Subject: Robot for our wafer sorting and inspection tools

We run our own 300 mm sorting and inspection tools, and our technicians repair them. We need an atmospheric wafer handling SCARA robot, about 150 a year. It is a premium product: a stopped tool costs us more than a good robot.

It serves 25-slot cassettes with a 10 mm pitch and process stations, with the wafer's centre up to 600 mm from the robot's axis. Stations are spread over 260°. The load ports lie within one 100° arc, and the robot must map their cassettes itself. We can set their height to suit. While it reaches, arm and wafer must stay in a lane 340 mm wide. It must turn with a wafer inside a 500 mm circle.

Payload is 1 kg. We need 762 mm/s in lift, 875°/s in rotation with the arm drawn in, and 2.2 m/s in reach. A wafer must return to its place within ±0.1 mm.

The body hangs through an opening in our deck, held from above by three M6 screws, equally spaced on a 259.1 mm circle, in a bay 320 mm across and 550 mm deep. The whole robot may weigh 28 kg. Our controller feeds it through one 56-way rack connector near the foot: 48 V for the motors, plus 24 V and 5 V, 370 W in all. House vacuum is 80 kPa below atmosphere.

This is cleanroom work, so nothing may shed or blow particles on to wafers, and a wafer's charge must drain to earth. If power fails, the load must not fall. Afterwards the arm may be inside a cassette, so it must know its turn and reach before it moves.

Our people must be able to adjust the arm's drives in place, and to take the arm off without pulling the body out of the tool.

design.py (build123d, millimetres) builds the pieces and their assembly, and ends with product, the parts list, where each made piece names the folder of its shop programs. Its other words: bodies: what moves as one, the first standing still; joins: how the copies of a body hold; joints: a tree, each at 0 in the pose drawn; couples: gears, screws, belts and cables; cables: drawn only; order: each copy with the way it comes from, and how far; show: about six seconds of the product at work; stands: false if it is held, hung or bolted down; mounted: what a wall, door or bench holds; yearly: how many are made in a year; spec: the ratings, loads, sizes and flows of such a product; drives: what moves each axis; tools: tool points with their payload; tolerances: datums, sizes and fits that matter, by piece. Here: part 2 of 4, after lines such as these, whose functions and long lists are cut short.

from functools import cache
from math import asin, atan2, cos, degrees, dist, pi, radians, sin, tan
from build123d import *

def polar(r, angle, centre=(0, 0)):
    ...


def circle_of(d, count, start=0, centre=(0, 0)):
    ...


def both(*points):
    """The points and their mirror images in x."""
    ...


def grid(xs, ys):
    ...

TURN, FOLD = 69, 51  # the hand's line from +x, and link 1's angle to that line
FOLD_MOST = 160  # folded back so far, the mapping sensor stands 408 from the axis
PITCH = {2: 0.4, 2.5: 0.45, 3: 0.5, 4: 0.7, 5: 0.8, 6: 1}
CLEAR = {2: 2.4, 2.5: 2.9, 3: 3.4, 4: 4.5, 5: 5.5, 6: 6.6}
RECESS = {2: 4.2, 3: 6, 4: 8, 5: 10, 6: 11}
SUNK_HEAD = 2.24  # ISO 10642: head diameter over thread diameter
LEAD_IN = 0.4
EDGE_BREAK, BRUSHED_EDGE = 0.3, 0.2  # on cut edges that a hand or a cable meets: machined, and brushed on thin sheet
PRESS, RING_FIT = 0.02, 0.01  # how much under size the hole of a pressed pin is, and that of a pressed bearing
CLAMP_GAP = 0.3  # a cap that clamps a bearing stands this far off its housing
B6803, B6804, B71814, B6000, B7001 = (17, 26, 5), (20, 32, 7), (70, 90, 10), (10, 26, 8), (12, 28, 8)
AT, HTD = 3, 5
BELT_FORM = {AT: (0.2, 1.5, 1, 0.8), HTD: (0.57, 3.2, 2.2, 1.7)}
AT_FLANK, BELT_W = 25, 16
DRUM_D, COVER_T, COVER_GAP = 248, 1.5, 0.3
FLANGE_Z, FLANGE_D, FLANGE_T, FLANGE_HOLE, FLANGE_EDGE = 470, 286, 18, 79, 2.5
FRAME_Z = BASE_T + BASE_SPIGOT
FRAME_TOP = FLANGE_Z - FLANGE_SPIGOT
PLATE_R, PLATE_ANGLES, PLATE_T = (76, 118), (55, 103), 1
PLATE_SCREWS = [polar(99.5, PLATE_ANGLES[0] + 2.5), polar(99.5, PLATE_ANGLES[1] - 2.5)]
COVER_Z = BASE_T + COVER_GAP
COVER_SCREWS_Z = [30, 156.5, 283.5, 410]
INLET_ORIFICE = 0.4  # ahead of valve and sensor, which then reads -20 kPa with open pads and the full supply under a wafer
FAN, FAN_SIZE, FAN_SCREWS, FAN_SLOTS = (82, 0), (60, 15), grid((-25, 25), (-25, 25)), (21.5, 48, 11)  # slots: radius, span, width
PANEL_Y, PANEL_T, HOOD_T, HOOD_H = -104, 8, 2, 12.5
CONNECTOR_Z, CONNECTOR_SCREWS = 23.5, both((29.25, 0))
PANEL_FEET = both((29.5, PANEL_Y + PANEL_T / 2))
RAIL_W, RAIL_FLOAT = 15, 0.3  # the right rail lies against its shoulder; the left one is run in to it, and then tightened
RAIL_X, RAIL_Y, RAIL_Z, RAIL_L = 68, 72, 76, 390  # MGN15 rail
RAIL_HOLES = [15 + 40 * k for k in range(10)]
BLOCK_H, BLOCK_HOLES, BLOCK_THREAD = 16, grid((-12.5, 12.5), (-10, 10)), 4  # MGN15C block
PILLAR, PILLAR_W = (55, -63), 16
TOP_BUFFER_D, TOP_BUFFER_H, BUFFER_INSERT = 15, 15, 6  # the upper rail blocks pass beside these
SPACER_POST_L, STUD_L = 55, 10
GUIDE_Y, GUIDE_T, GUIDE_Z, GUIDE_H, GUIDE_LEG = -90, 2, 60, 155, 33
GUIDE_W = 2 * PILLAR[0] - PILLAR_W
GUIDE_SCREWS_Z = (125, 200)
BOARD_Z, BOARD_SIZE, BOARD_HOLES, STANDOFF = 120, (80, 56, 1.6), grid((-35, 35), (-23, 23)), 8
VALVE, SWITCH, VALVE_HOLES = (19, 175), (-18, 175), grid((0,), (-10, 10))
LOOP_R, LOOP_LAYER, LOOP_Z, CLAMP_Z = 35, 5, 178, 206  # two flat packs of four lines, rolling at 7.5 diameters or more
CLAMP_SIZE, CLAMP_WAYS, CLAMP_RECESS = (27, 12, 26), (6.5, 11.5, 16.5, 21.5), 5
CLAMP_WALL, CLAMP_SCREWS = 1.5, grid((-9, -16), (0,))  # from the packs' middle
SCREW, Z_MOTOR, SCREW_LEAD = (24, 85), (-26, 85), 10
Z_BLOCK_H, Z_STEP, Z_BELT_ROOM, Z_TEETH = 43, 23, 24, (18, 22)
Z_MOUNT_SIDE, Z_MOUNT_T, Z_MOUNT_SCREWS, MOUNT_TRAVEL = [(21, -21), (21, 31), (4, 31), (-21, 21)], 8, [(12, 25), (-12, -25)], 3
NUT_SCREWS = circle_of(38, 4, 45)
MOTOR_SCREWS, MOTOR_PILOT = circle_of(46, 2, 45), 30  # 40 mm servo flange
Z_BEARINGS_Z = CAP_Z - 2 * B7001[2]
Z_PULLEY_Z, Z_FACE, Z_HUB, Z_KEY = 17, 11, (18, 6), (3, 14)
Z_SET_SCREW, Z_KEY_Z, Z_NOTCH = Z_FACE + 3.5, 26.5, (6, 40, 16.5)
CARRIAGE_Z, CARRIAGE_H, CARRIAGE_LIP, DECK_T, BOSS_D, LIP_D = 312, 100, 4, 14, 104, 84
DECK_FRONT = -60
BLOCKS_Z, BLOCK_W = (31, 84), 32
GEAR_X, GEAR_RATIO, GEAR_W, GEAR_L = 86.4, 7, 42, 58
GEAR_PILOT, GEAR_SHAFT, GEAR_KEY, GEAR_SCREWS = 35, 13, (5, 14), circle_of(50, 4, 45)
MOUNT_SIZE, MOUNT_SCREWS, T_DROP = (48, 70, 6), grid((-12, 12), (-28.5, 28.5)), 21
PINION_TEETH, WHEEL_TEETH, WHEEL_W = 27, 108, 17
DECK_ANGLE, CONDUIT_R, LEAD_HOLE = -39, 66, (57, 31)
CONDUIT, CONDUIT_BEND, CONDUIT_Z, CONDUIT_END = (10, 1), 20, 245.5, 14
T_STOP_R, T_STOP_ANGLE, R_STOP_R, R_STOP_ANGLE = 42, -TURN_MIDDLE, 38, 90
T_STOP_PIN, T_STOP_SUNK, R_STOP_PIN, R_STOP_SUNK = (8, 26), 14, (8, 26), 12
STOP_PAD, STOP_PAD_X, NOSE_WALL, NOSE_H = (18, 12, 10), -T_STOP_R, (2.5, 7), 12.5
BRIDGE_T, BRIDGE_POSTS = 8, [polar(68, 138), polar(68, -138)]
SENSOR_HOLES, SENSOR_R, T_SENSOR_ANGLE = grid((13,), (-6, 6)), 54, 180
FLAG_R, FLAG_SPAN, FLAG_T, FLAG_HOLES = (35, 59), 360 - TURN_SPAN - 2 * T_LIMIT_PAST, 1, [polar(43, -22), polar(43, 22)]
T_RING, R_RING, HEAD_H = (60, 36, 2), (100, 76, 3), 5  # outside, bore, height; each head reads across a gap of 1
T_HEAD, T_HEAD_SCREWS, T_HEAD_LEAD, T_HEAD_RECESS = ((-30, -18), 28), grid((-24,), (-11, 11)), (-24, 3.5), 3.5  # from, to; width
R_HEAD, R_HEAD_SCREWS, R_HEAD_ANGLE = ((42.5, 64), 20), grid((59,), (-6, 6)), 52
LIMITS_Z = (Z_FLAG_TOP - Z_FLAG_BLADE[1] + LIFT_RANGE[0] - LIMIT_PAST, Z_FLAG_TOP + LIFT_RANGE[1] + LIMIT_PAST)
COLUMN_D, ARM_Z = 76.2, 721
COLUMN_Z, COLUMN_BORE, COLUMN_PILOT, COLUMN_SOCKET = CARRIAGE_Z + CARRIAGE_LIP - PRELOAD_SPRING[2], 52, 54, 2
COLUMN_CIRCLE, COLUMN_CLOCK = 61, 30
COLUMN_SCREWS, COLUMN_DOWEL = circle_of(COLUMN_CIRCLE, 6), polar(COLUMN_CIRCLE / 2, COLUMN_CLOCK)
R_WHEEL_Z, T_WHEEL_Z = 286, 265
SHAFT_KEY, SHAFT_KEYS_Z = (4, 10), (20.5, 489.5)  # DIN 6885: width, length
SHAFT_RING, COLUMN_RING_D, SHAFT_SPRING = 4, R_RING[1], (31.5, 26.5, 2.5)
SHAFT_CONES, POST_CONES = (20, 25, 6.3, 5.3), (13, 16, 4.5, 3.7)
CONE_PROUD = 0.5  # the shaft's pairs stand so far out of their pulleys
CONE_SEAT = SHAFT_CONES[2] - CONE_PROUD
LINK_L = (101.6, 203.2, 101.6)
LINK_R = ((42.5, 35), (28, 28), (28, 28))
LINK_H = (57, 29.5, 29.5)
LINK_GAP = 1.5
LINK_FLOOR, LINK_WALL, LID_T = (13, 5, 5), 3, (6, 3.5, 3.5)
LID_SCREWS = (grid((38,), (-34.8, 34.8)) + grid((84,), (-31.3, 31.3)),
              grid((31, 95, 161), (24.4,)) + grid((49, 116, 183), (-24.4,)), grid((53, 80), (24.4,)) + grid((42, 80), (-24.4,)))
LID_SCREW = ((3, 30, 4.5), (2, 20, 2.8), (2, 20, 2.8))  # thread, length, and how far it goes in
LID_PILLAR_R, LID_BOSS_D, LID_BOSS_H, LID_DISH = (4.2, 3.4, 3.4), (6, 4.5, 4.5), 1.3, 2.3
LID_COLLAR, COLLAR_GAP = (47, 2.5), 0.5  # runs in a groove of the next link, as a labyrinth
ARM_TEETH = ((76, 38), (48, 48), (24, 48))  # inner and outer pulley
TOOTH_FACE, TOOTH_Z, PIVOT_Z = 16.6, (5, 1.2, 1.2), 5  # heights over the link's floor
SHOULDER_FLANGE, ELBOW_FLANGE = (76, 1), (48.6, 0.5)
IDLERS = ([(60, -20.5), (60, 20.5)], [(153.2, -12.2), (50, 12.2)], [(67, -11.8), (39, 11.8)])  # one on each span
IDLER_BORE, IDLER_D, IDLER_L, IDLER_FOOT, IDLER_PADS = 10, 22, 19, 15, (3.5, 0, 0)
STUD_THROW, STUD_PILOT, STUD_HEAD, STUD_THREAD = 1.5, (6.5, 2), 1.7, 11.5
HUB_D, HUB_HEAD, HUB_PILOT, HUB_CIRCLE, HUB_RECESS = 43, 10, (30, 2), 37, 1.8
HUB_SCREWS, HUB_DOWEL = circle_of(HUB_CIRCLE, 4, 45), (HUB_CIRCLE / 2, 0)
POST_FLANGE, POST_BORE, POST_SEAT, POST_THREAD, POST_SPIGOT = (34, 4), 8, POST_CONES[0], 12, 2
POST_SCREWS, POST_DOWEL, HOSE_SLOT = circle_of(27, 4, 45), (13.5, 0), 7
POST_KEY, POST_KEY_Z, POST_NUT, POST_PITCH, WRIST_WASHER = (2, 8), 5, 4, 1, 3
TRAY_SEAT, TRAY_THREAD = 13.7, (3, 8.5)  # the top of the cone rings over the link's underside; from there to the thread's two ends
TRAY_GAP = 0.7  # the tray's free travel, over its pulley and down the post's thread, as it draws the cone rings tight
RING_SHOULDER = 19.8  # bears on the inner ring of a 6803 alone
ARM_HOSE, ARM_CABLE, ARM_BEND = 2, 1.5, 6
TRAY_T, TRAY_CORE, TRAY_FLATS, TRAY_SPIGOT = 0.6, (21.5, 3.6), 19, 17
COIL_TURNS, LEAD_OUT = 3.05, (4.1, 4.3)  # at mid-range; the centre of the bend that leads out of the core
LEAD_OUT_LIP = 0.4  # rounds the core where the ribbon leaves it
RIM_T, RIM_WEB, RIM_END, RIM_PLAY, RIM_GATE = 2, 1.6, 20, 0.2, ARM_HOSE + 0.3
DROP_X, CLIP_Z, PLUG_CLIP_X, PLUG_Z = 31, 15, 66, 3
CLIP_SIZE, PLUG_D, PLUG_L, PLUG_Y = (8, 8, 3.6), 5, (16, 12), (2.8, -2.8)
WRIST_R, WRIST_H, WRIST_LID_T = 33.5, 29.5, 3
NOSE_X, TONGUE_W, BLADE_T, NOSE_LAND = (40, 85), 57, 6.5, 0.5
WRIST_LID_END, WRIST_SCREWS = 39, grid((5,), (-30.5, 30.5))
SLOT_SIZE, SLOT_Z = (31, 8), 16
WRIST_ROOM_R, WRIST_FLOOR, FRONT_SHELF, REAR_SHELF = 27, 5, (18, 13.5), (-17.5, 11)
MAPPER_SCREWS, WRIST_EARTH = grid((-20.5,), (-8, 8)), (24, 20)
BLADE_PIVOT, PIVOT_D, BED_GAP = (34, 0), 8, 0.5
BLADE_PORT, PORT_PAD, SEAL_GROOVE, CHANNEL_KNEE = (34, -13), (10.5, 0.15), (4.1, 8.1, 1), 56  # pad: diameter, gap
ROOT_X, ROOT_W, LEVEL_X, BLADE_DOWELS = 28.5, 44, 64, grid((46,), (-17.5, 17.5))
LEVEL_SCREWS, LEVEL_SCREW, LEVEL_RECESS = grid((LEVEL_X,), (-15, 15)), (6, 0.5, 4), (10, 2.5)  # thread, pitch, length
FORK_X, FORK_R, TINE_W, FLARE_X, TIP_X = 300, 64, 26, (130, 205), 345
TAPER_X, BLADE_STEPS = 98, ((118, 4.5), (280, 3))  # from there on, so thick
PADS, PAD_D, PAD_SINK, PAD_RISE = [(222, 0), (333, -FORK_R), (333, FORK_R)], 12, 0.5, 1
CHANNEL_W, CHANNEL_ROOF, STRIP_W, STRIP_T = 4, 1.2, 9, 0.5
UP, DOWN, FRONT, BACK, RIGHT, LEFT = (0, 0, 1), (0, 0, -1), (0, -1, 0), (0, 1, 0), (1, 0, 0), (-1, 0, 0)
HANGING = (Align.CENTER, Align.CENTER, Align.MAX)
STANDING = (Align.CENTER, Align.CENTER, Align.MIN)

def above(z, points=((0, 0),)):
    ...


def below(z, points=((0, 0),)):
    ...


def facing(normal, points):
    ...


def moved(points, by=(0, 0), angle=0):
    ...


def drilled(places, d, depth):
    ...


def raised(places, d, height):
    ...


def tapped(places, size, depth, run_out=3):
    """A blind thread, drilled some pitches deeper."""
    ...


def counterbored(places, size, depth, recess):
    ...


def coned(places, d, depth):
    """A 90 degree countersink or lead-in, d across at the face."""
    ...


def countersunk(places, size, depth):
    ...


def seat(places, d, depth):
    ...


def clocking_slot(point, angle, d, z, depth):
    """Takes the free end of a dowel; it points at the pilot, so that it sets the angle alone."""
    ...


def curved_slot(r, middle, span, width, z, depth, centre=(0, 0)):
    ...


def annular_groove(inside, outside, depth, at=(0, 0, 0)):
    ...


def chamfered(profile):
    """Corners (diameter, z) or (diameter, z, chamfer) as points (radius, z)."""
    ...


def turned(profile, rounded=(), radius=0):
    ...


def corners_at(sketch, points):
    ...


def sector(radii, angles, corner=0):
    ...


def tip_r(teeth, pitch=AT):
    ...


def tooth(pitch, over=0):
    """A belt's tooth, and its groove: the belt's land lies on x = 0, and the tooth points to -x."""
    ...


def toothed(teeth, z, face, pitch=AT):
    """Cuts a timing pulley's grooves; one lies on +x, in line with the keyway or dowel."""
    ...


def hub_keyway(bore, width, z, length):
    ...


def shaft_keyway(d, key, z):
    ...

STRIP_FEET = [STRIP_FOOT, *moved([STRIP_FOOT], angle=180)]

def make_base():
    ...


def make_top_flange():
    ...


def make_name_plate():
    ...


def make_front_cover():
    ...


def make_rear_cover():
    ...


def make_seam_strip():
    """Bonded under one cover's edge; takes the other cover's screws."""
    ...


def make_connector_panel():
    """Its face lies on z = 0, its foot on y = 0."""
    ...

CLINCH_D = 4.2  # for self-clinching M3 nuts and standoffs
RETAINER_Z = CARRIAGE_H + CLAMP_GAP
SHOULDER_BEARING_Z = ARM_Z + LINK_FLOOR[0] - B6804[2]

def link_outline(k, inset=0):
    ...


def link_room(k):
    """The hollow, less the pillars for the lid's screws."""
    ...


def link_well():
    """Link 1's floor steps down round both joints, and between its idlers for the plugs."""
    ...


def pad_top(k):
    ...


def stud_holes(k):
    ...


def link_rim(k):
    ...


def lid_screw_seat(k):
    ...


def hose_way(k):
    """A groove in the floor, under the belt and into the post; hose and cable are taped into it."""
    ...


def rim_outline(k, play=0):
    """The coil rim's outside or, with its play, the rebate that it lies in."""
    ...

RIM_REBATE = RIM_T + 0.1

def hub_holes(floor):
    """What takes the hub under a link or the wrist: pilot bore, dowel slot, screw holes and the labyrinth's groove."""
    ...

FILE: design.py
def link(k):
    """A tub that the lid closes; its inner joint on z."""
    floor, rim, end = LINK_FLOOR[k], link_rim(k), (LINK_L[k], 0)
    with BuildPart() as tub:
        extrude(link_outline(k), rim, dir=UP)
        # the inside
        if IDLER_PADS[k]:
            extrude(Pos(0, 0, floor) * link_well(), IDLER_PADS[k], dir=UP, mode=Mode.SUBTRACT)
        extrude(Pos(0, 0, pad_top(k)) * link_room(k), rim, dir=UP, mode=Mode.SUBTRACT)
        drilled(above(pad_top(k), stud_holes(k)), STUD_PILOT[0] + 0.05, STUD_PILOT[1] + 0.3)
        coned(above(pad_top(k), stud_holes(k)), STUD_PILOT[0] + 0.05 + 2 * LEAD_IN, LEAD_IN)
        countersunk(below(0, stud_holes(k)), 4, pad_top(k))
        counterbored(below(0, LID_SCREWS[k]), LID_SCREW[k][0], rim, lid_screw_seat(k))
        drilled(above(rim, LID_SCREWS[k]), LID_BOSS_D[k] + 0.2, LID_BOSS_H + 0.3)
        seat(above(floor, [end]), B6803[0], POST_SPIGOT + 0.2)
        extrude(Pos(0, 0, floor) * hose_way(k), POST_SPIGOT + 0.2, dir=DOWN, mode=Mode.SUBTRACT)
        countersunk(below(0, moved(POST_SCREWS, end)), 3, floor)
        drilled(below(0, moved([POST_DOWEL], end)), 3 - PRESS, floor)
        if k:
            hub_holes(floor)
            extrude(Pos(0, 0, rim) * rim_outline(k, RIM_PLAY), RIM_REBATE, dir=DOWN, mode=Mode.SUBTRACT)
        else:
            seat(below(0), COLUMN_D, COLUMN_SOCKET)
            seat(above(floor), B6804[1], B6804[2] + SHAFT_SPRING[2])
            drilled(above(floor), 26, floor)
            counterbored(above(floor, COLUMN_SCREWS), 4, floor, 4.5)
            clocking_slot(COLUMN_DOWEL, COLUMN_CLOCK, 4, COLUMN_SOCKET, 7)
    return tub.part


def lid_dish(k):
    """Room for the coil, and for its way out along the wall."""
    r = LINK_R[k][0] - LINK_WALL
    with BuildSketch() as dish:
        Circle(r)
        with Locations((0, -r)):
            Rectangle(DROP_X + 5, r / 2, align=Align.MIN)
        fillet(dish.vertices().group_by(Axis.X)[-1], 3.5)
    return dish.sketch


def link_lid(k):
    """Screwed from below, so that its top stays plain. With its screws out it lifts off the link's pillars and swings open
    round the hub, with the arm left whole."""
    size, _, inside = LID_SCREW[k]
    end = [(LINK_L[k], 0)]
    with BuildPart() as lid:
        extrude(link_outline(k), LID_T[k], dir=UP)
        raised(above(LID_T[k], end), *LID_COLLAR)
        drilled(below(0, end), HUB_D + 2 * COLLAR_GAP, LID_T[k] + LID_COLLAR[1])
        if k:
            extrude(lid_dish(k), LID_DISH, dir=UP, mode=Mode.SUBTRACT)
        raised(below(0, LID_SCREWS[k]), LID_BOSS_D[k], LID_BOSS_H)
        tapped(below(-LID_BOSS_H, LID_SCREWS[k]), size, inside + 1.5 * PITCH[size], run_out=1.5)
    return lid.part


@cache
def make_link_1():
    return link(0)


@cache
def make_link_2():
    return link(1)


@cache
def make_link_3():
    return link(2)


@cache
def make_link_1_lid():
    return link_lid(0)


@cache
def make_link_2_lid():
    return link_lid(1)


@cache
def make_link_3_lid():
    return link_lid(2)


# ======== Arm joints

def post_rise(k):
    """From a link's floor to the underside of the next."""
    return LINK_H[k] + LINK_GAP - LINK_FLOOR[k]


def post_profile(k):
    flange, thick = POST_FLANGE
    rise, pilot = post_rise(k), B6803[0] - 0.02
    foot = [(POST_BORE, -POST_SPIGOT), (pilot, -POST_SPIGOT, 0.3), (pilot, 0), (flange, 0), (flange, thick, 0.3), (RING_SHOULDER, thick), (RING_SHOULDER, PIVOT_Z), (B6803[0], PIVOT_Z), (B6803[0], rise - 0.5, LEAD_IN)]
    if k < 2:
        step, top = rise + TRAY_SEAT, rise + TRAY_SEAT + TRAY_THREAD[1]
        neck = [(POST_SEAT, rise - 0.5), (POST_SEAT, step - 0.5)]
    else:
        step, top, neck = rise - 0.5, rise + WRIST_WASHER + POST_NUT, []
    return [*foot, *neck, (POST_THREAD, step), (POST_THREAD, top, 0.6), (POST_BORE, top, 0.8)]


def post_thread(k):
    """From the post's top to the end of its thread."""
    top = post_profile(k)[-1][1]
    return top, top - (TRAY_THREAD[1] - TRAY_THREAD[0] + TRAY_GAP if k < 2 else POST_NUT) - 0.8


def post(k):
    """Hollow, for hose and cable; M12 x 1 at its top, for the coil tray or a KM1 nut."""
    flange, thick = POST_FLANGE
    with BuildPart() as pivot:
        turned(post_profile(k))
        with Locations((0, 0, -POST_SPIGOT)):
            Box(flange, HOSE_SLOT, POST_SPIGOT + thick - 1, align=(Align.MAX, Align.CENTER, Align.MIN), mode=Mode.SUBTRACT)
        drilled(above(thick, POST_SCREWS), 3, thick)
        clocking_slot(POST_DOWEL, 0, 3, 0, thick)
        if k < 2:
            shaft_keyway(POST_SEAT, POST_KEY, post_rise(k) + POST_KEY_Z)
    return pivot.part


def hub_length(k):
    """Over its two bearings."""
    return post_rise(k) - PIVOT_Z


def hub_teeth(k):
    """Where they begin and end."""
    low = TOOTH_Z[k] - post_rise(k)
    return low, low + TOOTH_FACE


def hub_neck():
    """The hob's run-out, on the hub whose teeth are smaller than its head."""
    tips, top = 2 * tip_r(ARM_TEETH[0][1]), hub_teeth(0)[1]
    return [(tips, top), (tips - 2.6, top + 3), (tips - 2.6, -HUB_HEAD)]


def hub_profile(k):
    bore, width, under = B6803[1] - RING_FIT, B6803[2], -hub_length(k)
    (low, top), tips, pilot = hub_teeth(k), 2 * tip_r(ARM_TEETH[k][1]), HUB_PILOT[0] - 0.02
    if k:  # a skirt round the post's flange
        foot = [(POST_FLANGE[0] + 1.5, under), (POST_FLANGE[0] + 1.5, low), (tips, low), (tips, top), (HUB_D, top)]
    else:
        foot = [(tips, low), *hub_neck(), (HUB_D, -HUB_HEAD, 0.3)]
    return [(bore, under, 0.3), *foot, (HUB_D, 0, 0.3), (pilot, 0), (pilot, HUB_PILOT[1], 0.3), (bore, HUB_PILOT[1], 0.3), (bore, -width), (24, -width), (24, under + width), (bore, under + width)]


def hub(k):
    """The driven pulley of link k's belt; the next link stands on z = 0."""
    with BuildPart() as sleeve:
        turned(hub_profile(k))
        toothed(ARM_TEETH[k][1], hub_teeth(k)[0], TOOTH_FACE + 3)
        tapped(above(0, HUB_SCREWS), 3, 6.5)
        drilled(above(0, [HUB_DOWEL]), 3 - PRESS, 6)
    return sleeve.part


def pivot_spacer_profile(k):
    bore, length, collar = B6803[0] + 0.1, hub_length(k) - 2 * B6803[2], 23.4
    return [(bore, 0, 0.4), (RING_SHOULDER, 0), (RING_SHOULDER, 1.5), (collar, 1.5, 0.3), (collar, length - 1.5, 0.3), (RING_SHOULDER, length - 1.5), (RING_SHOULDER, length), (bore, length, 0.4)]


def pivot_spacer(k):
    """Between the inner rings; its collar keeps it centred until the post comes. Spacers are graded by length,
    and picked to the hub's gauged shoulders before the bearings are pressed, which sets the preload."""
    with BuildPart() as spacer:
        turned(pivot_spacer_profile(k))
    return spacer.part


ELBOW_TEETH_Z = LINK_FLOOR[1] + TOOTH_Z[1]


def pulley_profile(k):
    tips = 2 * tip_r(ARM_TEETH[k][0])
    if k == 0:
        floor = TOOTH_FACE - CONE_SEAT
        return [(B6804[0], 0, LEAD_IN), (tips, 0), (tips, TOOTH_FACE), (SHAFT_CONES[1], TOOTH_FACE, 0.3), (SHAFT_CONES[1], floor), (B6804[0], floor)]
    low, top, recess, floor = ELBOW_TEETH_Z, ELBOW_TEETH_Z + TOOTH_FACE, TRAY_SPIGOT + 0.4, TRAY_SEAT - POST_CONES[2]
    cones = [(recess, floor + POST_CONES[3] + 0.3), (POST_CONES[1], floor + POST_CONES[3] + 0.3, 0.3), (POST_CONES[1], floor), (POST_SEAT, floor)]
    return [(POST_SEAT, 0, 0.3), (RING_SHOULDER, 0), (RING_SHOULDER, low), (tips, low), (tips, top), (recess, top, 0.3), *cones]


def pulley(k):
    """The pulley that link k's belt rolls round: clamped to the inner shaft, or to the post of the link below."""
    bore, length = pulley_profile(k)[-1][:2]
    with BuildPart() as wheel:
        turned(pulley_profile(k))
        toothed(ARM_TEETH[k][0], ELBOW_TEETH_Z if k else 0, TOOTH_FACE)
        hub_keyway(bore, POST_KEY[0] if k else SHAFT_KEY[0], 0, length)
    return wheel.part


@cache
def make_shoulder_flange():
    with BuildPart() as flange:
        raised(above(0), *SHOULDER_FLANGE)
        drilled(below(0), B6804[0] + 0.2, SHOULDER_FLANGE[1])
    return flange.part


@cache
def make_elbow_flange():
    with BuildPart() as flange:
        raised(above(0), *ELBOW_FLANGE)
        drilled(below(0), RING_SHOULDER + 0.2, ELBOW_FLANGE[1])
    return flange.part


TRAY_Z = ELBOW_TEETH_Z + TOOTH_FACE + TRAY_GAP - TRAY_SEAT
TRAY_FLOOR, TRAY_TOP, TRAY_NOSE = TRAY_Z + TRAY_T, TRAY_Z + TRAY_T + TRAY_CORE[1], POST_SEAT + 0.2
TRAY = [(TRAY_NOSE, 0), (TRAY_SPIGOT, 0, 0.3), (TRAY_SPIGOT, TRAY_Z), (ELBOW_FLANGE[0], TRAY_Z), (ELBOW_FLANGE[0], TRAY_FLOOR), (TRAY_CORE[0], TRAY_FLOOR), (TRAY_CORE[0], TRAY_TOP, 0.3),
        (POST_THREAD + 1, TRAY_TOP, 0.3), (POST_THREAD + 1, TRAY_FLOOR), (POST_THREAD, TRAY_FLOOR), (POST_THREAD, TRAY_THREAD[0]), (TRAY_NOSE, TRAY_THREAD[0])]
LEAD_OUT_ANGLE = degrees(atan2(LEAD_OUT[1], LEAD_OUT[0]))


@cache
def make_coil_tray():
    """The elbow's nut, M12 x 1, and its pulley's upper flange. The ribbon leaves its core by a curved groove, and coils on it."""
    with BuildPart() as tray:
        turned(TRAY)
        curved_slot(ARM_BEND + 0.2, (LEAD_OUT_ANGLE - 90) / 2, LEAD_OUT_ANGLE + 90, ARM_HOSE + 0.5, TRAY_FLOOR, TRAY_CORE[1], LEAD_OUT)
        with Locations(*above(TRAY_FLOOR, circle_of(TRAY_FLATS + 4, 2, 90))):  # flats for a spanner
            Box(TRAY_CORE[0], 4, TRAY_CORE[1], align=STANDING, mode=Mode.SUBTRACT)
        fillet(tray.edges().filter_by(Axis.Z).sort_by_distance((TRAY_CORE[0] / 2, 0, TRAY_TOP))[0], LEAD_OUT_LIP)
    return tray.part


@cache
def make_coil_rim():
    """Closes the cassette all round, over the belt. It lies in the link's rebate under the lid; the ribbon leaves by its gate."""
    inside = LINK_R[1][0] - LINK_WALL
    with BuildPart() as rim:
        with BuildSketch() as plan:
            add(rim_outline(1))
            Circle(inside, mode=Mode.SUBTRACT)
            with Locations((0, -inside)):
                Rectangle(inside, RIM_GATE, align=Align.MIN, mode=Mode.SUBTRACT)
            fillet(corners_at(plan, [(inside / 2.4, RIM_GATE - inside)]), 0.4)
        extrude(amount=RIM_T)
    return rim.part


@cache
def make_elbow_1_post():
    return post(0)


@cache
def make_elbow_2_post():
    return post(1)


@cache
def make_wrist_post():
    return post(2)


@cache
def make_elbow_1_hub():
    return hub(0)


@cache
def make_elbow_2_hub():
    return hub(1)


@cache
def make_wrist_hub():
    return hub(2)


@cache
def make_long_pivot_spacer():
    return pivot_spacer(0)


@cache
def make_short_pivot_spacer():
    return pivot_spacer(1)


@cache
def make_shoulder_pulley():
    return pulley(0)


@cache
def make_elbow_1_pulley():
    return pulley(1)


@cache
def make_elbow_2_pulley():
    return pulley(2)


STUD_TOP, STUD_SLOT = IDLER_L + STUD_HEAD, (9, 2.4, 3)
IDLER_STUD = [(0, -STUD_PILOT[1]), (IDLER_BORE - 0.02, -STUD_PILOT[1]), (IDLER_BORE - 0.02, IDLER_L), (IDLER_FOOT, IDLER_L), (IDLER_FOOT, STUD_TOP, 0.3), (0, STUD_TOP)]


@cache
def make_idler_stud():
    """An eccentric on a pilot. Turning a link's two studs in tensions its belt; one in and one out sets the next link straight.
    The screw from under the link then draws the idler's inner ring down on the floor."""
    pilot = [(-STUD_THROW, 0)]
    with BuildPart() as stud:
        turned(IDLER_STUD)
        drilled(above(CLAMP_GAP), IDLER_BORE, STUD_PILOT[1] + CLAMP_GAP)
        raised(below(CLAMP_GAP, pilot), STUD_PILOT[0], STUD_PILOT[1] + CLAMP_GAP)
        tapped(below(-STUD_PILOT[1], pilot), 4, STUD_THREAD + 1)
        with BuildSketch(Plane.XY.offset(STUD_TOP)):  # for a screwdriver
            SlotOverall(*STUD_SLOT[:2])
        extrude(amount=-STUD_SLOT[2], mode=Mode.SUBTRACT)
    return stud.part


# ======== Hand

def wrist_outline(end):
    """Round at the back, straight to the top of the slope, then narrowing to the tongue."""
    front = [(NOSE_X[0], WRIST_R), (end, TONGUE_W / 2)] if end > NOSE_X[0] else [(end, WRIST_R)]
    with BuildSketch() as outline:
        with BuildLine():
            back = CenterArc((0, 0), WRIST_R, 90, 180)
            Polyline(back @ 0, *front, *[(x, -y) for x, y in reversed(front)], back @ 1)
        make_face()
    return outline.sketch


def wrist_room(start, end):
    with BuildSketch() as room:
        Circle(WRIST_ROOM_R)
        Rectangle(NOSE_X[0], 2 * WRIST_ROOM_R, align=(Align.MIN, Align.CENTER))
        with Locations((start, 0)):
            Rectangle(end - start, 2 * WRIST_R, align=(Align.MIN, Align.CENTER), mode=Mode.INTERSECT)
        fillet([v for v in room.vertices() if abs(v.Y) > 1 and min(abs(v.X - start), abs(v.X - end)) < 0.001], 3.5)
    return room.sketch


BED_Z = BLADE_T + BED_GAP
NOSE = [(NOSE_X[0], WRIST_H), (NOSE_X[1], BED_Z + NOSE_LAND)]
WRIST_RIM = WRIST_H - WRIST_LID_T


@cache
def make_wrist_housing():
    back, room_end = -WRIST_R, WRIST_LID_END - 1
    with BuildPart() as housing:
        extrude(wrist_outline(NOSE_X[1]), WRIST_H, dir=UP)
        with BuildSketch(Plane.XZ):  # the side view: ledge for the lid, sloping nose
            Polygon((back - 1, 0), (NOSE_X[1], 0), *reversed(NOSE), (WRIST_LID_END, WRIST_H), (WRIST_LID_END, WRIST_RIM), (back - 1, WRIST_RIM), align=None)
        extrude(amount=WRIST_R + 1, both=True, mode=Mode.INTERSECT)
        # the inside
        for start, end, z in ((back, room_end, FRONT_SHELF[1]), (back, FRONT_SHELF[0], REAR_SHELF[1]), (REAR_SHELF[0], FRONT_SHELF[0], WRIST_FLOOR)):
            extrude(Pos(0, 0, z) * wrist_room(start, end), WRIST_H, dir=UP, mode=Mode.SUBTRACT)
        with BuildSketch(Plane.YZ.offset(back)):  # the mapping sensor's window
            with Locations((0, SLOT_Z)):
                RectangleRounded(*SLOT_SIZE, 2.5)
        extrude(amount=14, mode=Mode.SUBTRACT)
        with BuildSketch():  # bed for the blade's root
            with Locations((ROOT_X - 0.5, 0)):
                RectangleRounded(80, ROOT_W + 2, 3.5, align=(Align.MIN, Align.CENTER))
        extrude(amount=BED_Z, mode=Mode.SUBTRACT)
        for point, d, gap in ((BLADE_PIVOT, PIVOT_D, 0), (BLADE_PORT, *PORT_PAD)):  # the blade's boss, and the seal's pad
            with BuildSketch(Plane.XY.offset(BLADE_T + gap)):
                with Locations(point):
                    Circle(d / 2)
                    Rectangle(point[0] - ROOT_X + 1, d, align=(Align.MAX, Align.CENTER))
            extrude(amount=BED_GAP - gap)
        annular_groove(*SEAL_GROOVE, (*BLADE_PORT, BLADE_T + PORT_PAD[1]))  # a 4 x 1.5 O-ring is stretched on its core
        hub_holes(WRIST_FLOOR)
        tapped(above(WRIST_RIM, WRIST_SCREWS), 2, 6)
        tapped(above(REAR_SHELF[1], MAPPER_SCREWS), 3, 6, run_out=1.5)
        tapped(above(FRONT_SHELF[1], [WRIST_EARTH]), 3, 6.5)  # left bare
        tapped(below(BED_Z, LEVEL_SCREWS), 3, 7.5, run_out=1.5)
        drilled(above(FRONT_SHELF[1], [BLADE_PIVOT]), 3, FRONT_SHELF[1])
        drilled(below(BED_Z, BLADE_DOWELS), 3 - PRESS, 6)
        tapped(above(FRONT_SHELF[1], [BLADE_PORT]), 3, 4, run_out=6)
    return housing.part


@cache
def make_wrist_lid():
    with BuildPart() as lid:
        extrude(wrist_outline(WRIST_LID_END - 0.1), WRIST_LID_T, dir=UP)
        counterbored(above(WRIST_LID_T, WRIST_SCREWS), 2, WRIST_LID_T, 2.1)
    return lid.part


def channel(width):
    """The vacuum's way from the port to the three pads."""
    with BuildSketch() as way:
        with BuildLine(mode=Mode.PRIVATE) as stem:
            FilletPolyline(BLADE_PORT, (CHANNEL_KNEE, 0), (FORK_X - FORK_R, 0), radius=20)
        SlotArc(stem.wire(), width)
        add(Pos(FORK_X, 0) * sector((FORK_R - width / 2, FORK_R + width / 2), (90, 270)))
        for x, y in PADS[1:]:
            with Locations((FORK_X, y)):
                Rectangle(x - FORK_X, width, align=(Align.MIN, Align.CENTER))
            with Locations((x, y)):
                Circle(width / 2)
    return way.sketch


BLADE_CHIN = BLADE_STEPS[-1][1] - STRIP_T - 0.1  # from the top face down to the channel lid's bed
BLADE_RECESS = 2


@cache
def make_blade():
    """Its top lies on z = 0. The seats of its screws and pads are left bare, for the wafer's way to earth."""
    neck, wide, inner = NOSE_X[1] + 0.3, FORK_R + TINE_W / 2, FORK_R - TINE_W / 2
    side = [(ROOT_X, ROOT_W / 2), (neck, ROOT_W / 2), (neck, TONGUE_W / 2), (FLARE_X[0], TONGUE_W / 2), (FLARE_X[1], wide), (TIP_X, wide)]
    with BuildPart() as blade:
        with BuildSketch() as plan:
            Polygon(*[(x, -y) for x, y in side], *reversed(side), align=None)
            with Locations((FORK_X + 50, 0)):
                SlotCenterToCenter(100, 2 * inner, mode=Mode.SUBTRACT)
            for (x, y), r in ((side[0], 3), (side[1], 2.5), (side[3], 40), (side[4], 40), (side[5], 8), ((TIP_X, inner), 8)):
                fillet(corners_at(plan, [(x, y), (x, -y)]), r)
        extrude(amount=-BLADE_T)
        with BuildSketch(Plane.XZ):  # thinner under the wafer, for a cassette's slot, and again at the tines
            (x0, t0), (x1, t1) = BLADE_STEPS
            Polygon((TAPER_X, -BLADE_T), (TIP_X, -BLADE_T), (TIP_X, -t1), (x1, -t1), (x1, -t0), (x0, -t0), align=None)
        extrude(amount=wide, both=True, mode=Mode.SUBTRACT)
        extrude(Pos(0, 0, -BLADE_CHIN) * channel(STRIP_W), BLADE_T, dir=DOWN, mode=Mode.SUBTRACT)
        extrude(Pos(0, 0, -CHANNEL_ROOF) * channel(CHANNEL_W), BLADE_T, dir=DOWN, mode=Mode.SUBTRACT)
        drilled(above(0, [BLADE_PORT, *PADS]), 2, BLADE_T)
        drilled(above(0, PADS), PAD_D + 0.1, PAD_SINK)
        counterbored(below(-BLADE_T, [BLADE_PIVOT]), 3, BLADE_T, BLADE_RECESS)
        drilled(above(0, LEVEL_SCREWS), LEVEL_SCREW[0], BLADE_T)
        drilled(below(-BLADE_T, LEVEL_SCREWS), *LEVEL_RECESS)
        drilled(above(0, BLADE_DOWELS[:1]), 3, BLADE_T)
        clocking_slot(BLADE_DOWELS[1], 90, 3, 0, -BLADE_T)
    return blade.part


@cache
def make_channel_lid():
    with BuildPart() as lid:
        extrude(channel(STRIP_W - 0.5), STRIP_T, dir=UP)
        chamfer(lid.edges().group_by(Axis.Z)[0], BRUSHED_EDGE)
    return lid.part


# ======== Bought parts

def socket(z, across, depth):
    with BuildSketch(Plane.XY.offset(z)) as key:
        RegularPolygon(across / 2, 6, major_radius=False)
    extrude(key.sketch, -depth, mode=Mode.SUBTRACT)


def hexagon(z, across, height):
    with BuildSketch(Plane.XY.offset(z)) as head:
        RegularPolygon(across / 2, 6, major_radius=False)
    extrude(head.sketch, height)


def shank(d, length):
    return [(0, -length), (d, -length, 0.12 * d)]


@cache
def make_cap_screw(d, length):
    head, key = {2: (3.8, 1.5), 3: (5.5, 2.5), 4: (7, 3), 5: (8.5, 4), 6: (10, 5)}[d]
    with BuildPart() as screw:
        turned([*shank(d, length), (d, 0), (head, 0), (head, d, 0.08 * d), (0, d)])
        socket(d, key, 0.55 * d)
    return screw.part


@cache
def make_button_screw(d, length):
    head, high, key = {2.5: (4.7, 1.4, 1.5), 3: (5.7, 1.65, 2), 4: (7.6, 2.2, 2.5), 6: (10.5, 3.3, 4)}[d]
    with BuildPart() as screw:
        with BuildSketch(Plane.XZ):
            with BuildLine():
                Polyline((0.23 * head, high), (0, high), *chamfered([*shank(d, length), (d, 0), (head, 0), (head, 0.15 * high)]))
                RadiusArc((head / 2, 0.15 * high), (0.23 * head, high), -0.6 * head)
            make_face()
        revolve(axis=Axis.Z)
        socket(high, key, 0.65 * high)
    return screw.part


@cache
def make_sunk_screw(d, length):
    with BuildPart() as screw:
        turned([*shank(d, length), (d, -(SUNK_HEAD - 1) * d / 2), (SUNK_HEAD * d, 0), (0, 0)])
        socket(0, {3: 2, 4: 2.5}[d], 0.44 * d)
    return screw.part


@cache
def make_set_screw(d, length):
    with BuildPart() as screw:
        turned([*shank(d, length), (d, 0), (0, 0)])
        socket(0, d / 2, 0.39 * length)
    return screw.part


@cache
def make_hollow_screw():
    d, _, length = LEVEL_SCREW
    with BuildPart() as screw:
        turned([(CLEAR[3], -length), (d, -length, 0.2), (d, 0), (CLEAR[3], 0)])
        Box(d, 0.8, 0.8, align=HANGING, mode=Mode.SUBTRACT)
    return screw.part

@cache
def make_dowel(d, length):
    with BuildPart() as dowel:
        turned([(0, 0), (d, 0, 0.1 * d), (d, length, 0.1 * d), (0, length)])
    return dowel.part


@cache
def make_ring(outside, bore, height):
    with BuildPart() as ring:
        raised(above(0), outside, height)
        if bore:
            drilled(above(height), bore, height)
    return ring.part


@cache
def make_cone_rings(cones):
    """The outer ring stands on z = 0, and the nut bears on the inner one; the pair is drawn as one, without its slits."""
    bore, outside, pair, one = cones
    with BuildPart() as rings:
        turned([(bore + 0.6, 0), (outside, 0), (outside, one), (outside - 0.6, one), (outside - 0.6, pair), (bore, pair), (bore, pair - one), (bore + 0.6, pair - one)])
    return rings.part


@cache
def make_clinch_nut():
    with BuildPart() as nut:
        turned([(3, -0.9), (CLINCH_D, -0.9), (CLINCH_D, 0), (6.3, 0), (6.3, 1.5), (3, 1.5)])
    return nut.part


def race_d(bearing):
    return bearing[0] + 0.32 * (bearing[1] - bearing[0])


@cache
def make_inner_ring(bearing):
    bore, _, width = bearing
    with BuildPart() as ring:
        turned([(bore, 0, 0.3), (race_d(bearing), 0), (race_d(bearing), width), (bore, width, 0.3)])
    return ring.part


@cache
def make_outer_ring(bearing):
    _, outside, width = bearing
    with BuildPart() as ring:
        turned([(race_d(bearing) + 0.5, 0), (outside, 0, 0.3), (outside, width, 0.3), (race_d(bearing) + 0.5, width)])
    return ring.part


BALL_TRACK = (84, 4)


@cache
def make_column_bearing_inner():
    with BuildPart() as ring:
        add(make_inner_ring(B71814))
        with Locations((0, 0, B71814[2] / 2)):
            Cylinder(BALL_TRACK[0] / 2, BALL_TRACK[1])
        drilled(above(B71814[2]), B71814[0], B71814[2])
    return ring.part


@cache
def make_column_bearing_outer():
    with BuildPart() as ring:
        add(make_outer_ring(B71814))
        with Locations((0, 0, B71814[2] / 2)):
            Cylinder(BALL_TRACK[0] / 2 + 0.25, BALL_TRACK[1] + 0.1, mode=Mode.SUBTRACT)
    return ring.part


LOCKNUTS = {12: ("KM1", 22, POST_NUT, 17), 20: ("KM4", 32, 6, 26)}


@cache
def make_locknut(d):
    """DIN 981; it bears on z = 0 with a face that clears a bearing's outer ring."""
    _, outside, height, face = LOCKNUTS[d]
    with BuildPart() as nut:
        turned([(d, 0), (face, 0), (outside, 0.2 * height), (outside, height), (d, height)])
        with PolarLocations(outside / 2, 4):
            Box((outside - d) / 3, outside / 8, height, align=STANDING, mode=Mode.SUBTRACT)
    return nut.part


@cache
def make_key(width, length):
    """Its bed lies on x = 0."""
    with BuildPart() as key:
        with BuildSketch(Plane.YZ):
            SlotOverall(length, width, rotation=90)
        extrude(amount=width)
    return key.part


@cache
def make_o_ring():
    with BuildPart() as ring:
        Torus(2.75, 0.75)
    return ring.part


@cache
def make_rail():
    with BuildPart() as rail:
        with BuildSketch():
            Rectangle(RAIL_W, 10, align=(Align.CENTER, Align.MAX))
            with Locations(*both((7.5, -7))):
                Rectangle(2, 2, mode=Mode.SUBTRACT)
        extrude(amount=RAIL_L)
        counterbored(facing(FRONT, [(0, -10, z) for z in RAIL_HOLES]), 3, 10, 4.5)
    return rail.part


@cache
def make_rail_block():
    with BuildPart() as block:
        with BuildSketch():
            with Locations((0, -BLOCK_H)):
                Rectangle(BLOCK_W, BLOCK_H - 4, align=(Align.CENTER, Align.MIN))
            Rectangle(15.1, 10.05, align=(Align.CENTER, Align.MAX), mode=Mode.SUBTRACT)
            with Locations(*both((7.5, -7))):
                Rectangle(1.9, 1.9)
        extrude(amount=21, both=True)
        drilled(facing(FRONT, [(x, -BLOCK_H, z) for x, z in BLOCK_HOLES]), 3, BLOCK_THREAD)
    return block.part


SCREW_THREAD = (-5, 0.5)  # M12 x 1, from the lower bearing's underside


@cache
def make_ball_screw():
    """With its ends machined by the supplier; z = 0 under the fixed bearings."""
    foot, top, journal = Z_PULLEY_Z - Z_BEARINGS_Z, FRAME_TOP - Z_BEARINGS_Z, B6000[0] + RING_FIT / 2
    with BuildPart() as screw:
        turned([(0, foot), (8, foot, 0.5), (8, SCREW_THREAD[0]), (12, SCREW_THREAD[0]), (12, 2 * B7001[2]), (16, 2 * B7001[2]), (16, top - 1), (14, top - 1), (14, top), (journal, top), (journal, top + B6000[2], 0.5), (0, top + B6000[2])])
        shaft_keyway(8, Z_KEY, Z_KEY_Z - Z_BEARINGS_Z)
    return screw.part


@cache
def make_ball_nut():
    with BuildPart() as nut:
        turned([(16.1, -10), (48, -10), (48, 0), (28, 0), (28, 47, 0.5), (16.1, 47)])
        Box(48, 40, 120, mode=Mode.INTERSECT)
        drilled(above(0, NUT_SCREWS), CLEAR[5], 10)
    return nut.part


MOTOR_L, Z_MOTOR_L, MOTOR_PLUG = 69, 121, (0, -24, 34)  # 100 W; 150 W with its brake


@cache
def make_servo_case(length):
    with BuildPart() as case:
        with BuildSketch():
            RectangleRounded(40, 40, 3)
        extrude(amount=length - 18)
        raised(above(0), 38, length)
        raised(below(0), MOTOR_PILOT, 2.5)
        with Locations(*above(5, circle_of(50, 4, 45))):
            Cylinder(6, length, align=STANDING, mode=Mode.SUBTRACT)
        with Locations(MOTOR_PLUG):
            Box(16, 8, 16, align=STANDING)
        drilled(above(5, MOTOR_SCREWS), CLEAR[4], 5)
        drilled(above(45), 22, 37)
        drilled(above(55), 8.1, 58)
    return case.part


@cache
def make_servo_rotor(keyed):
    with BuildPart() as rotor:
        turned([(0, -25), (8, -25, 0.5), (8, 8.1), (21, 8.1), (21, 44.9), (8, 44.9), (8, 54), (0, 54)])
        if keyed:
            shaft_keyway(8, Z_KEY, Z_KEY_Z - FRAME_Z - Z_STEP - Z_MOUNT_T)
    return rotor.part


COLLAR_SCREW = (7.5, -3, GEAR_L - 8.5)


@cache
def make_gearbox_case():
    with BuildPart() as case:
        with BuildSketch():
            RectangleRounded(GEAR_W, GEAR_W, 3)
        extrude(amount=GEAR_L)
        raised(below(0), GEAR_PILOT, 5.5)
        drilled(above(GEAR_L), MOTOR_PILOT, 2.6)
        drilled(above(GEAR_L), 27, 16)
        drilled(facing(BACK, [COLLAR_SCREW]), 6.5, 20)
        drilled(above(GEAR_L), 16.1, GEAR_L - 22)
        drilled(above(22), 30, 11)
        drilled(above(11), GEAR_SHAFT + 0.1, 17)
        drilled(below(0, GEAR_SCREWS), 4, 8)
        drilled(above(GEAR_L, MOTOR_SCREWS), 4, 9)
    return case.part


@cache
def make_gearbox_output():
    with BuildPart() as output:
        turned([(0, -26), (GEAR_SHAFT, -26, 0.5), (GEAR_SHAFT, 11.1), (29, 11.1), (29, 21.9), (0, 21.9)])
        with Locations((0, 0, -24)):  # with its key
            Box(GEAR_SHAFT / 2 + 2, *GEAR_KEY, align=(Align.MIN, Align.CENTER, Align.MIN))
    return output.part


@cache
def make_gearbox_input():
    """The sun's clamping hub."""
    with BuildPart() as sun:
        raised(above(22.1), 16, GEAR_L - 25)
        raised(below(GEAR_L - 3), 24, 11)
        drilled(above(GEAR_L), 8, 25)
        with Locations((0, 0, GEAR_L)):
            Box(12, 1, 22, align=(Align.MIN, Align.CENTER, Align.MAX), mode=Mode.SUBTRACT)
        drilled(facing(BACK, [COLLAR_SCREW]), RECESS[3], 10)
        drilled(facing(FRONT, [COLLAR_SCREW]), CLEAR[3], 3)
        drilled(facing(FRONT, [COLLAR_SCREW]), 3, 15)
    return sun.part


@cache
def make_pinion():
    tips = 2 * tip_r(PINION_TEETH)
    rim = round(tips + 4)
    with BuildPart() as wheel:
        turned([(GEAR_SHAFT, -1), (rim, -1), (rim, 0), (tips, 0), (tips, WHEEL_W), (rim, WHEEL_W), (rim, WHEEL_W + 1), (GEAR_SHAFT, WHEEL_W + 1)])
        toothed(PINION_TEETH, 0, WHEEL_W)
        drilled(facing(FRONT, [(0, -tips / 2, WHEEL_W / 2)]), 4, tips / 2)
        hub_keyway(GEAR_SHAFT, GEAR_KEY[0], -1, WHEEL_W + 2)
    return wheel.part


@cache
def make_z_pulley(teeth, flange_z):
    """The pair has one flange above and one below, so that the belt goes on between the two."""
    tips, top = 2 * tip_r(teeth, HTD), Z_FACE + Z_HUB[1]
    with BuildPart() as wheel:
        raised(above(0), tips, Z_FACE)
        toothed(teeth, 0, Z_FACE, HTD)
        raised(above(flange_z), round(tips + 6), 1)
        raised(above(0), Z_HUB[0], top)
        drilled(above(top), 8, top + 1)
        drilled(facing(FRONT, [(0, -Z_HUB[0] / 2, Z_SET_SCREW)]), 4, Z_HUB[0] / 2)
        hub_keyway(8, Z_KEY[0], -1, top + 1)
    return wheel.part


def spans(wheels):
    """A belt's straight runs, anticlockwise round (centre, radius); a negative radius presses on its back."""
    runs = []
    for (a, ra), (b, rb) in zip(wheels, wheels[1:] + wheels[:1]):
        out = degrees(atan2(b[1] - a[1], b[0] - a[0]) - asin((rb - ra) / dist(a, b))) - 90
        runs.append((Vector(polar(ra, out, a)), Vector(polar(rb, out, b))))
    return runs


def belt_loop(wheels, out):
    runs = spans([(centre, r + out) for centre, r in wheels])
    with BuildSketch() as loop:
        with BuildLine():
            for (start, end), (following, _) in zip(runs, runs[1:] + runs[:1]):
                Line(start, end)
                TangentArc(end, following, tangent=end - start)
        make_face()
    return loop.sketch


@cache
def make_belt(pitch, teeth, centres, width, idlers=()):
    """Toothed along its free runs; the teeth in mesh are left out."""
    _, groove, depth, back = BELT_FORM[pitch]
    wheels = [((0, 0), tip_r(teeth[0], pitch)), ((centres, 0), tip_r(teeth[1], pitch))]
    rollers = [(idler, -IDLER_D / 2 - back) for idler in idlers]
    path = [wheels[0], *rollers[:1], wheels[1], *rollers[1:]]
    places = [Plane(a + (b - a).normalized() * (pitch * n), x_dir=(b - a).cross(Vector(UP)), z_dir=UP).location for a, b in spans(path) for n in range(1, int((b - a).length / pitch))]
    free = [at for at in places if all(((at * Pos(-depth, 0)).position - Vector(centre)).length > r + groove / 2 for centre, r in wheels)]
    with BuildPart() as belt:
        with BuildSketch():
            add(belt_loop(path, back))
            add(belt_loop(path, 0), mode=Mode.SUBTRACT)
            with Locations(*free):
                add(tooth(pitch, 0.2))
        extrude(amount=width)
    return belt.part


@cache
def make_photo_sensor():
    """A fork along -x, hung from its mounting face on z = 0."""
    with BuildPart() as sensor:
        Box(17, 6, 16, align=(Align.MIN, Align.CENTER, Align.MAX))
        with Locations((13, 0, 0)):
            Box(8, 19, 14, align=HANGING)
        with Locations((0, 0, -8)):
            Box(16, 6, 5, mode=Mode.SUBTRACT)
        drilled(above(0, SENSOR_HOLES), 3.2, 16)
    return sensor.part


def read_head(size, screws, hole):
    """Drawn in its place round the ring's axis, with its mounting face on z = 0."""
    (start, end), width = size
    with BuildPart() as head:
        with BuildSketch():
            with Locations(((start + end) / 2, 0)):
                RectangleRounded(end - start, width, 1.5)
        extrude(amount=HEAD_H)
        drilled(below(0, screws), *hole)
    return head.part


@cache
def make_t_read_head():
    return read_head(T_HEAD, T_HEAD_SCREWS, (3, HEAD_H))


@cache
def make_r_read_head():
    return read_head(R_HEAD, R_HEAD_SCREWS, (3.2, HEAD_H))


@cache
def make_spacer_post():
    with BuildPart() as standoff:
        hexagon(0, 10, -SPACER_POST_L)
        raised(above(0), 6, STUD_L)
        drilled(below(-SPACER_POST_L), 6, STUD_L + 2)
    return standoff.part


@cache
def make_buffer(d, height, stud):
    with BuildPart() as buffer:
        turned([(0, 0), (d, 0), (d, height, 1), (0, height)])
        if stud:
            raised(below(0), 6, STUD_L)
        else:
            drilled(below(0), 4, BUFFER_INSERT)
    return buffer.part


@cache
def make_stop_pad():
    with BuildPart() as pad:
        with BuildSketch():
            RectangleRounded(STOP_PAD[0] + 0.2, STOP_PAD[1] + 0.2, 3.6)
        extrude(amount=STOP_PAD[2])
    return pad.part


@cache
def make_fan():
    """Frame, hub and struts; its blades are left out."""
    side, height = FAN_SIZE
    with BuildPart() as fan:
        with BuildSketch():
            RectangleRounded(side, side, 4)
            Circle(side / 2 - 1.5, mode=Mode.SUBTRACT)
            Circle(side / 4)
        extrude(amount=height)
        with Locations(Rot(0, 0, 45), Rot(0, 0, -45)):
            Box(side, 3, 2, align=STANDING)
        drilled(above(height, FAN_SCREWS), CLEAR[4], height)
    return fan.part


@cache
def make_cable_clamp():
    """The packs' middle lies on x = 0. The rubber liner that its screws close on them is left out."""
    with BuildPart() as clamp:
        with Locations((LOOP_LAYER + CLAMP_WALL, 0, 0)):
            Box(*CLAMP_SIZE, align=(Align.MAX, Align.CENTER, Align.MIN))
        counterbored(above(CLAMP_SIZE[2], CLAMP_SCREWS), 3, CLAMP_SIZE[2], CLAMP_RECESS)
        with Locations((0, 0, (CLAMP_WAYS[0] + CLAMP_WAYS[-1]) / 2)):
            Box(2 * LOOP_LAYER + 0.2, CLAMP_SIZE[1], 4 * LOOP_LAYER + 0.2, mode=Mode.SUBTRACT)
    return clamp.part


@cache
def make_hose_clip():
    with BuildPart() as clip:
        Box(*CLIP_SIZE, align=STANDING)
        Box(CLIP_SIZE[0], 4.2, 2.4, align=STANDING, mode=Mode.SUBTRACT)
    return clip.part


@cache
def make_plug_clip():
    with BuildPart() as clip:
        Box(8, 13, PLUG_Z + 1.3, align=STANDING)
        drilled(facing(RIGHT, [(4, y, PLUG_Z) for y in PLUG_Y]), PLUG_D, 8)
    return clip.part


@cache
def make_ring_terminal(d):
    with BuildPart() as terminal:
        raised(above(0), 2 * d, 0.8)
        with Locations((-d - 3, 0, 0)):
            Box(8, 0.8 * d, 0.8, align=STANDING)
        raised(facing(LEFT, [(-d - 2, 0, 0.45 * d)]), d - 0.5, 6)
        drilled(above(0.8), d + 0.3, 0.8)
    return terminal.part


@cache
def make_air_unit(width):
    """A valve or in-line sensor, with a barb at each side."""
    with BuildPart() as unit:
        Box(width, 27, 12, align=STANDING)
        raised(facing(RIGHT, [(width / 2, 0, 7)]) + facing(LEFT, [(-width / 2, 0, 7)]), 2.6, 5)
        drilled(facing(RIGHT, [(width / 2 + 5, 0, 7)]), 1.5, width + 10)
        drilled(above(12, VALVE_HOLES), 3.2, 12)
    return unit.part


@cache
def make_barb():
    with BuildPart() as barb:
        hexagon(0, 5, 3)
        raised(below(0), 3, 3)
        raised(above(0), 2.4, 8)
        drilled(above(8), 1.3, 10)
        drilled(below(-3), INLET_ORIFICE, 1)
    return barb.part


BANJO_H, BANJO_SPOUT = 6, 8


@cache
def make_banjo():
    with BuildPart() as body:
        raised(above(0), 6, BANJO_H)
        raised(facing(LEFT, [(0, 0, BANJO_H / 2)]), 1.9, BANJO_SPOUT)
        drilled(facing(LEFT, [(-BANJO_SPOUT, 0, BANJO_H / 2)]), 1.3, BANJO_SPOUT)
        drilled(below(0), 3.1, BANJO_H)
    return body.part


@cache
def make_banjo_stud():
    with BuildPart() as stud:
        hexagon(BANJO_H, 5, 2.5)
        raised(above(-3), 3, BANJO_H + 3)
        drilled(below(-3), 1.3, BANJO_H + 1)
        drilled(facing(LEFT, [(-2, 0, BANJO_H / 2)]), 1.3, 2)
    return stud.part


@cache
def make_connector():
    """56-way rack connector; z = 0 on the panel."""
    with BuildPart() as connector:
        Box(66, 22, 12, align=STANDING)
        Box(50, 22, 16.5, align=STANDING)
        with BuildSketch():
            RectangleRounded(48, 15, 3.5)
        extrude(amount=-14)
        with Locations(*above(16.5, grid([7 * n for n in (-2.5, -1.5, -0.5, 0.5, 1.5, 2.5)], (-11, 11)))):
            Box(2, 3, 4.5, align=HANGING, mode=Mode.SUBTRACT)
        drilled(above(16.5), 5, 12)
        drilled(above(12, CONNECTOR_SCREWS), 3.2, 12)
        drilled(above(12, grid((-29.25, 29.25), (-7.5, 7.5))), 2.8, 8)
    return connector.part


@cache
def make_mapping_sensor():
    with BuildPart() as sensor:
        with Locations((-17.5, 0, 0)):
            Box(12, 25, 11, align=STANDING)
        with BuildSketch(Plane.YZ.offset(-23.5)):
            with Locations((0, SLOT_Z - REAR_SHELF[1])):
                SlotOverall(22, 6)
        extrude(amount=-3)
        drilled(above(11, MAPPER_SCREWS), 3.2, 11)
    return sensor.part


@cache
def make_vacuum_pad():
    top = PAD_SINK + PAD_RISE
    with BuildPart() as pad:
        turned([(2, 0), (PAD_D, 0), (PAD_D, top), (PAD_D - 2, top), (PAD_D - 2, top - 0.5), (2, top - 0.5)])
    return pad.part


# ======== Where things stand

STEP = [h + LINK_GAP for h in LINK_H]
SHAFT_AT, COLUMN_AT = Rot(0, 0, TURN), Rot(0, 0, TURN + FOLD)
LINK_AT = [COLUMN_AT * Pos(0, 0, ARM_Z)]
BENDS = (-2, 2, -1)  # of the elbows and the wrist, to each degree of fold
for k, bend in enumerate(BENDS):
    LINK_AT.append(LINK_AT[k] * Pos(LINK_L[k], 0, STEP[k]) * Rot(0, 0, bend * FOLD))
HAND_AT = LINK_AT[3]
POST_AT = [LINK_AT[k] * Pos(LINK_L[k], 0, LINK_FLOOR[k]) for k in range(3)]
IDLER_AT = [LINK_AT[k] * Pos(*idler, pad_top(k)) for k in range(3) for idler in IDLERS[k]]
COILS = [COIL_TURNS + bend * (FOLD - FOLD_MOST / 2) / 360 for bend in BENDS[:2]]
TRAY_AT = [LINK_AT[k + 1] * Rot(0, 0, -90 - 360 * COILS[k] - LEAD_OUT_ANGLE) * Pos(0, 0, TRAY_SEAT) for k in (0, 1)]
BLADE_AT = HAND_AT * Pos(0, 0, BLADE_T)
BANJO_AT, WRIST_EARTH_AT = HAND_AT * Pos(*BLADE_PORT, FRONT_SHELF[1]) * Rot(0, 0, -30), HAND_AT * Pos(*WRIST_EARTH, FRONT_SHELF[1])
LEVEL_AT = [BLADE_AT * at for at in below(LEVEL_RECESS[1] - BLADE_T, LEVEL_SCREWS)]
CARRIAGE_AT = Pos(0, 0, CARRIAGE_Z)
GEAR_AT = [Pos(GEAR_X, 0, CARRIAGE_Z - T_DROP), Pos(-GEAR_X, 0, CARRIAGE_Z)]  # T, R
PINION_AT = [Pos(GEAR_X, 0, T_WHEEL_Z), Pos(-GEAR_X, 0, R_WHEEL_Z)]
SIDES = [Location(), Rot(0, 0, 180)]
UNDER = Rot(180, 0, 0)
Z_MOUNT_AT = Pos(*Z_MOTOR, FRAME_Z + Z_STEP)
Z_MOTOR_AT = Z_MOUNT_AT * Pos(0, 0, Z_MOUNT_T) * SIDES[1]
Z_PULLEY_AT = [Pos(*p, Z_PULLEY_Z) * SIDES[1] for p in (Z_MOTOR, SCREW)]
BRIDGE_Z = CARRIAGE_Z - SPACER_POST_L - BRIDGE_T
T_STOP_AT = SHAFT_AT * Pos(*polar(T_STOP_R, T_STOP_ANGLE), T_WHEEL_Z + T_STOP_SUNK - T_STOP_PIN[1])
R_STOP_AT = COLUMN_AT * Pos(*polar(R_STOP_R, R_STOP_ANGLE), R_WHEEL_Z + R_STOP_SUNK - R_STOP_PIN[1])
CONDUIT_AT = Rot(0, 0, DECK_ANGLE) * Pos(0, 0, CONDUIT_Z)
# The mapping sensor's cable and the hose part in link 1, so that the arm comes off whole.
PARTINGS = [LINK_AT[0] * facing(RIGHT, [(PLUG_CLIP_X - length / 2, y, LINK_FLOOR[0] + PLUG_Z)])[0] for length, y in zip(PLUG_L, PLUG_Y)]
DECK_CLIPS = grid(LEAD_HOLE[:1], (-12, 12))
CLIP_AT = [*[LINK_AT[k] * Plane((DROP_X, LINK_WALL - LINK_R[k][0], CLIP_Z), UP, BACK).location for k in (1, 2)],
           *[at * Rot(0, 0, 90) for at in above(CARRIAGE_Z + DECK_T, DECK_CLIPS)], *below(BRIDGE_Z, [(-SENSOR_R, 0)])]
ON_WALL = Rot(90, 0, 0)  # a piece's z toward the front, its y up
PANEL_AT = Pos(0, PANEL_Y, 0) * ON_WALL
WEB_AT = Pos(0, GUIDE_Y, 0) * ON_WALL
LEG_NUTS = [at for way in (LEFT, RIGHT) for at in facing(way, [(way[0] * (GUIDE_T - GUIDE_W / 2), PILLAR[1], z) for z in GUIDE_SCREWS_Z])]
STANDOFFS_AT = WEB_AT * Pos(0, 0, STANDOFF - GUIDE_T)
BOARD_AT = STANDOFFS_AT * Pos(0, BOARD_Z)
CLAMP_AT = [WEB_AT * Pos(-LOOP_R, CLAMP_Z, -GUIDE_T) * Rot(0, 180, 0), Pos(LOOP_R, DECK_FRONT, CARRIAGE_Z + DECK_T / 2) * ON_WALL]
SENSOR_AT = [*[Plane((-PILLAR[0] - PILLAR_W / 2, PILLAR[1] + SENSOR_HOLES[0][0], z), FRONT, RIGHT).location for z in LIMITS_Z],
             Rot(0, 0, T_SENSOR_ANGLE) * Pos(SENSOR_R, 0, BRIDGE_Z + BRIDGE_T) * UNDER]
FLAG_AT = SHAFT_AT * Rot(0, 0, T_STOP_ANGLE) * Pos(0, 0, T_WHEEL_Z - FLAG_T)
T_HEAD_AT, R_HEAD_AT = Pos(0, 0, BRIDGE_Z + BRIDGE_T), Rot(0, 0, R_HEAD_ANGLE) * CARRIAGE_AT * UNDER
TOP = FLANGE_Z + FLANGE_T
SHOULDER_PULLEY_Z = ARM_Z + LINK_FLOOR[0] + TOOTH_Z[0]
SHOULDER_FLANGES_Z = (SHOULDER_PULLEY_Z - SHOULDER_FLANGE[1], SHOULDER_PULLEY_Z + TOOTH_FACE + CONE_PROUD)
SHAFT_NUT_Z = T_WHEEL_Z - T_RING[2] - CONE_PROUD
PIVOT_BEARINGS = [POST_AT[k] * Pos(0, 0, z) for k in range(3) for z in (PIVOT_Z, post_rise(k) - B6803[2])]
COLUMN_BEARINGS = [CARRIAGE_AT * Pos(0, 0, z) for z in (CARRIAGE_LIP, RETAINER_Z - B71814[2])]
SHAFT_BEARINGS = above(R_WHEEL_Z) + above(SHOULDER_BEARING_Z)
SCREW_BEARINGS = [Pos(*SCREW, Z_BEARINGS_Z + n * B7001[2]) for n in (0, 1)]


def on(frames, places):
    return [frame * place for frame in (frames if isinstance(frames, list) else [frames]) for place in places]


def arm_belt(k):
    return LINK_AT[k] * Pos(0, 0, LINK_FLOOR[k] + TOOTH_Z[k] + (TOOTH_FACE - BELT_W) / 2) * make_belt(AT, ARM_TEETH[k], LINK_L[k], BELT_W, tuple(IDLERS[k]))


if __name__ == "__main__":
    assembly = Compound(children=[
        Location() * make_base(),  # Base-1
        Pos(0, 0, FLANGE_Z) * make_top_flange(),  # Top flange-1
        Pos(0, 0, TOP - PLATE_T) * make_name_plate(),  # Name plate-1
        *[at * make_button_screw(2.5, 6) for at in above(TOP, PLATE_SCREWS)],  # Name plate screw
        SIDES[1] * Pos(0, 0, COVER_Z) * make_front_cover(),  # Front cover-1
        SIDES[0] * Pos(0, 0, COVER_Z) * make_rear_cover(),  # Rear cover-1
        *[at * make_seam_strip() for at in on(SIDES, above(FRAME_Z))],  # Seam strip
        *[at * make_button_screw(3, 8) for at in on(SIDES, facing(RIGHT, [(DRUM_D / 2, 0, z) for z in COVER_SCREWS_Z]))],  # Cover screw
        *[at * make_cap_screw(3, 12) for at in below(5, PANEL_FEET + STRIP_FEET)],  # Foot screw
        PANEL_AT * Pos(0, FRAME_Z) * make_connector_panel(),  # Connector panel-1
        PANEL_AT * Pos(0, CONNECTOR_Z) * make_connector(),  # Connector-1
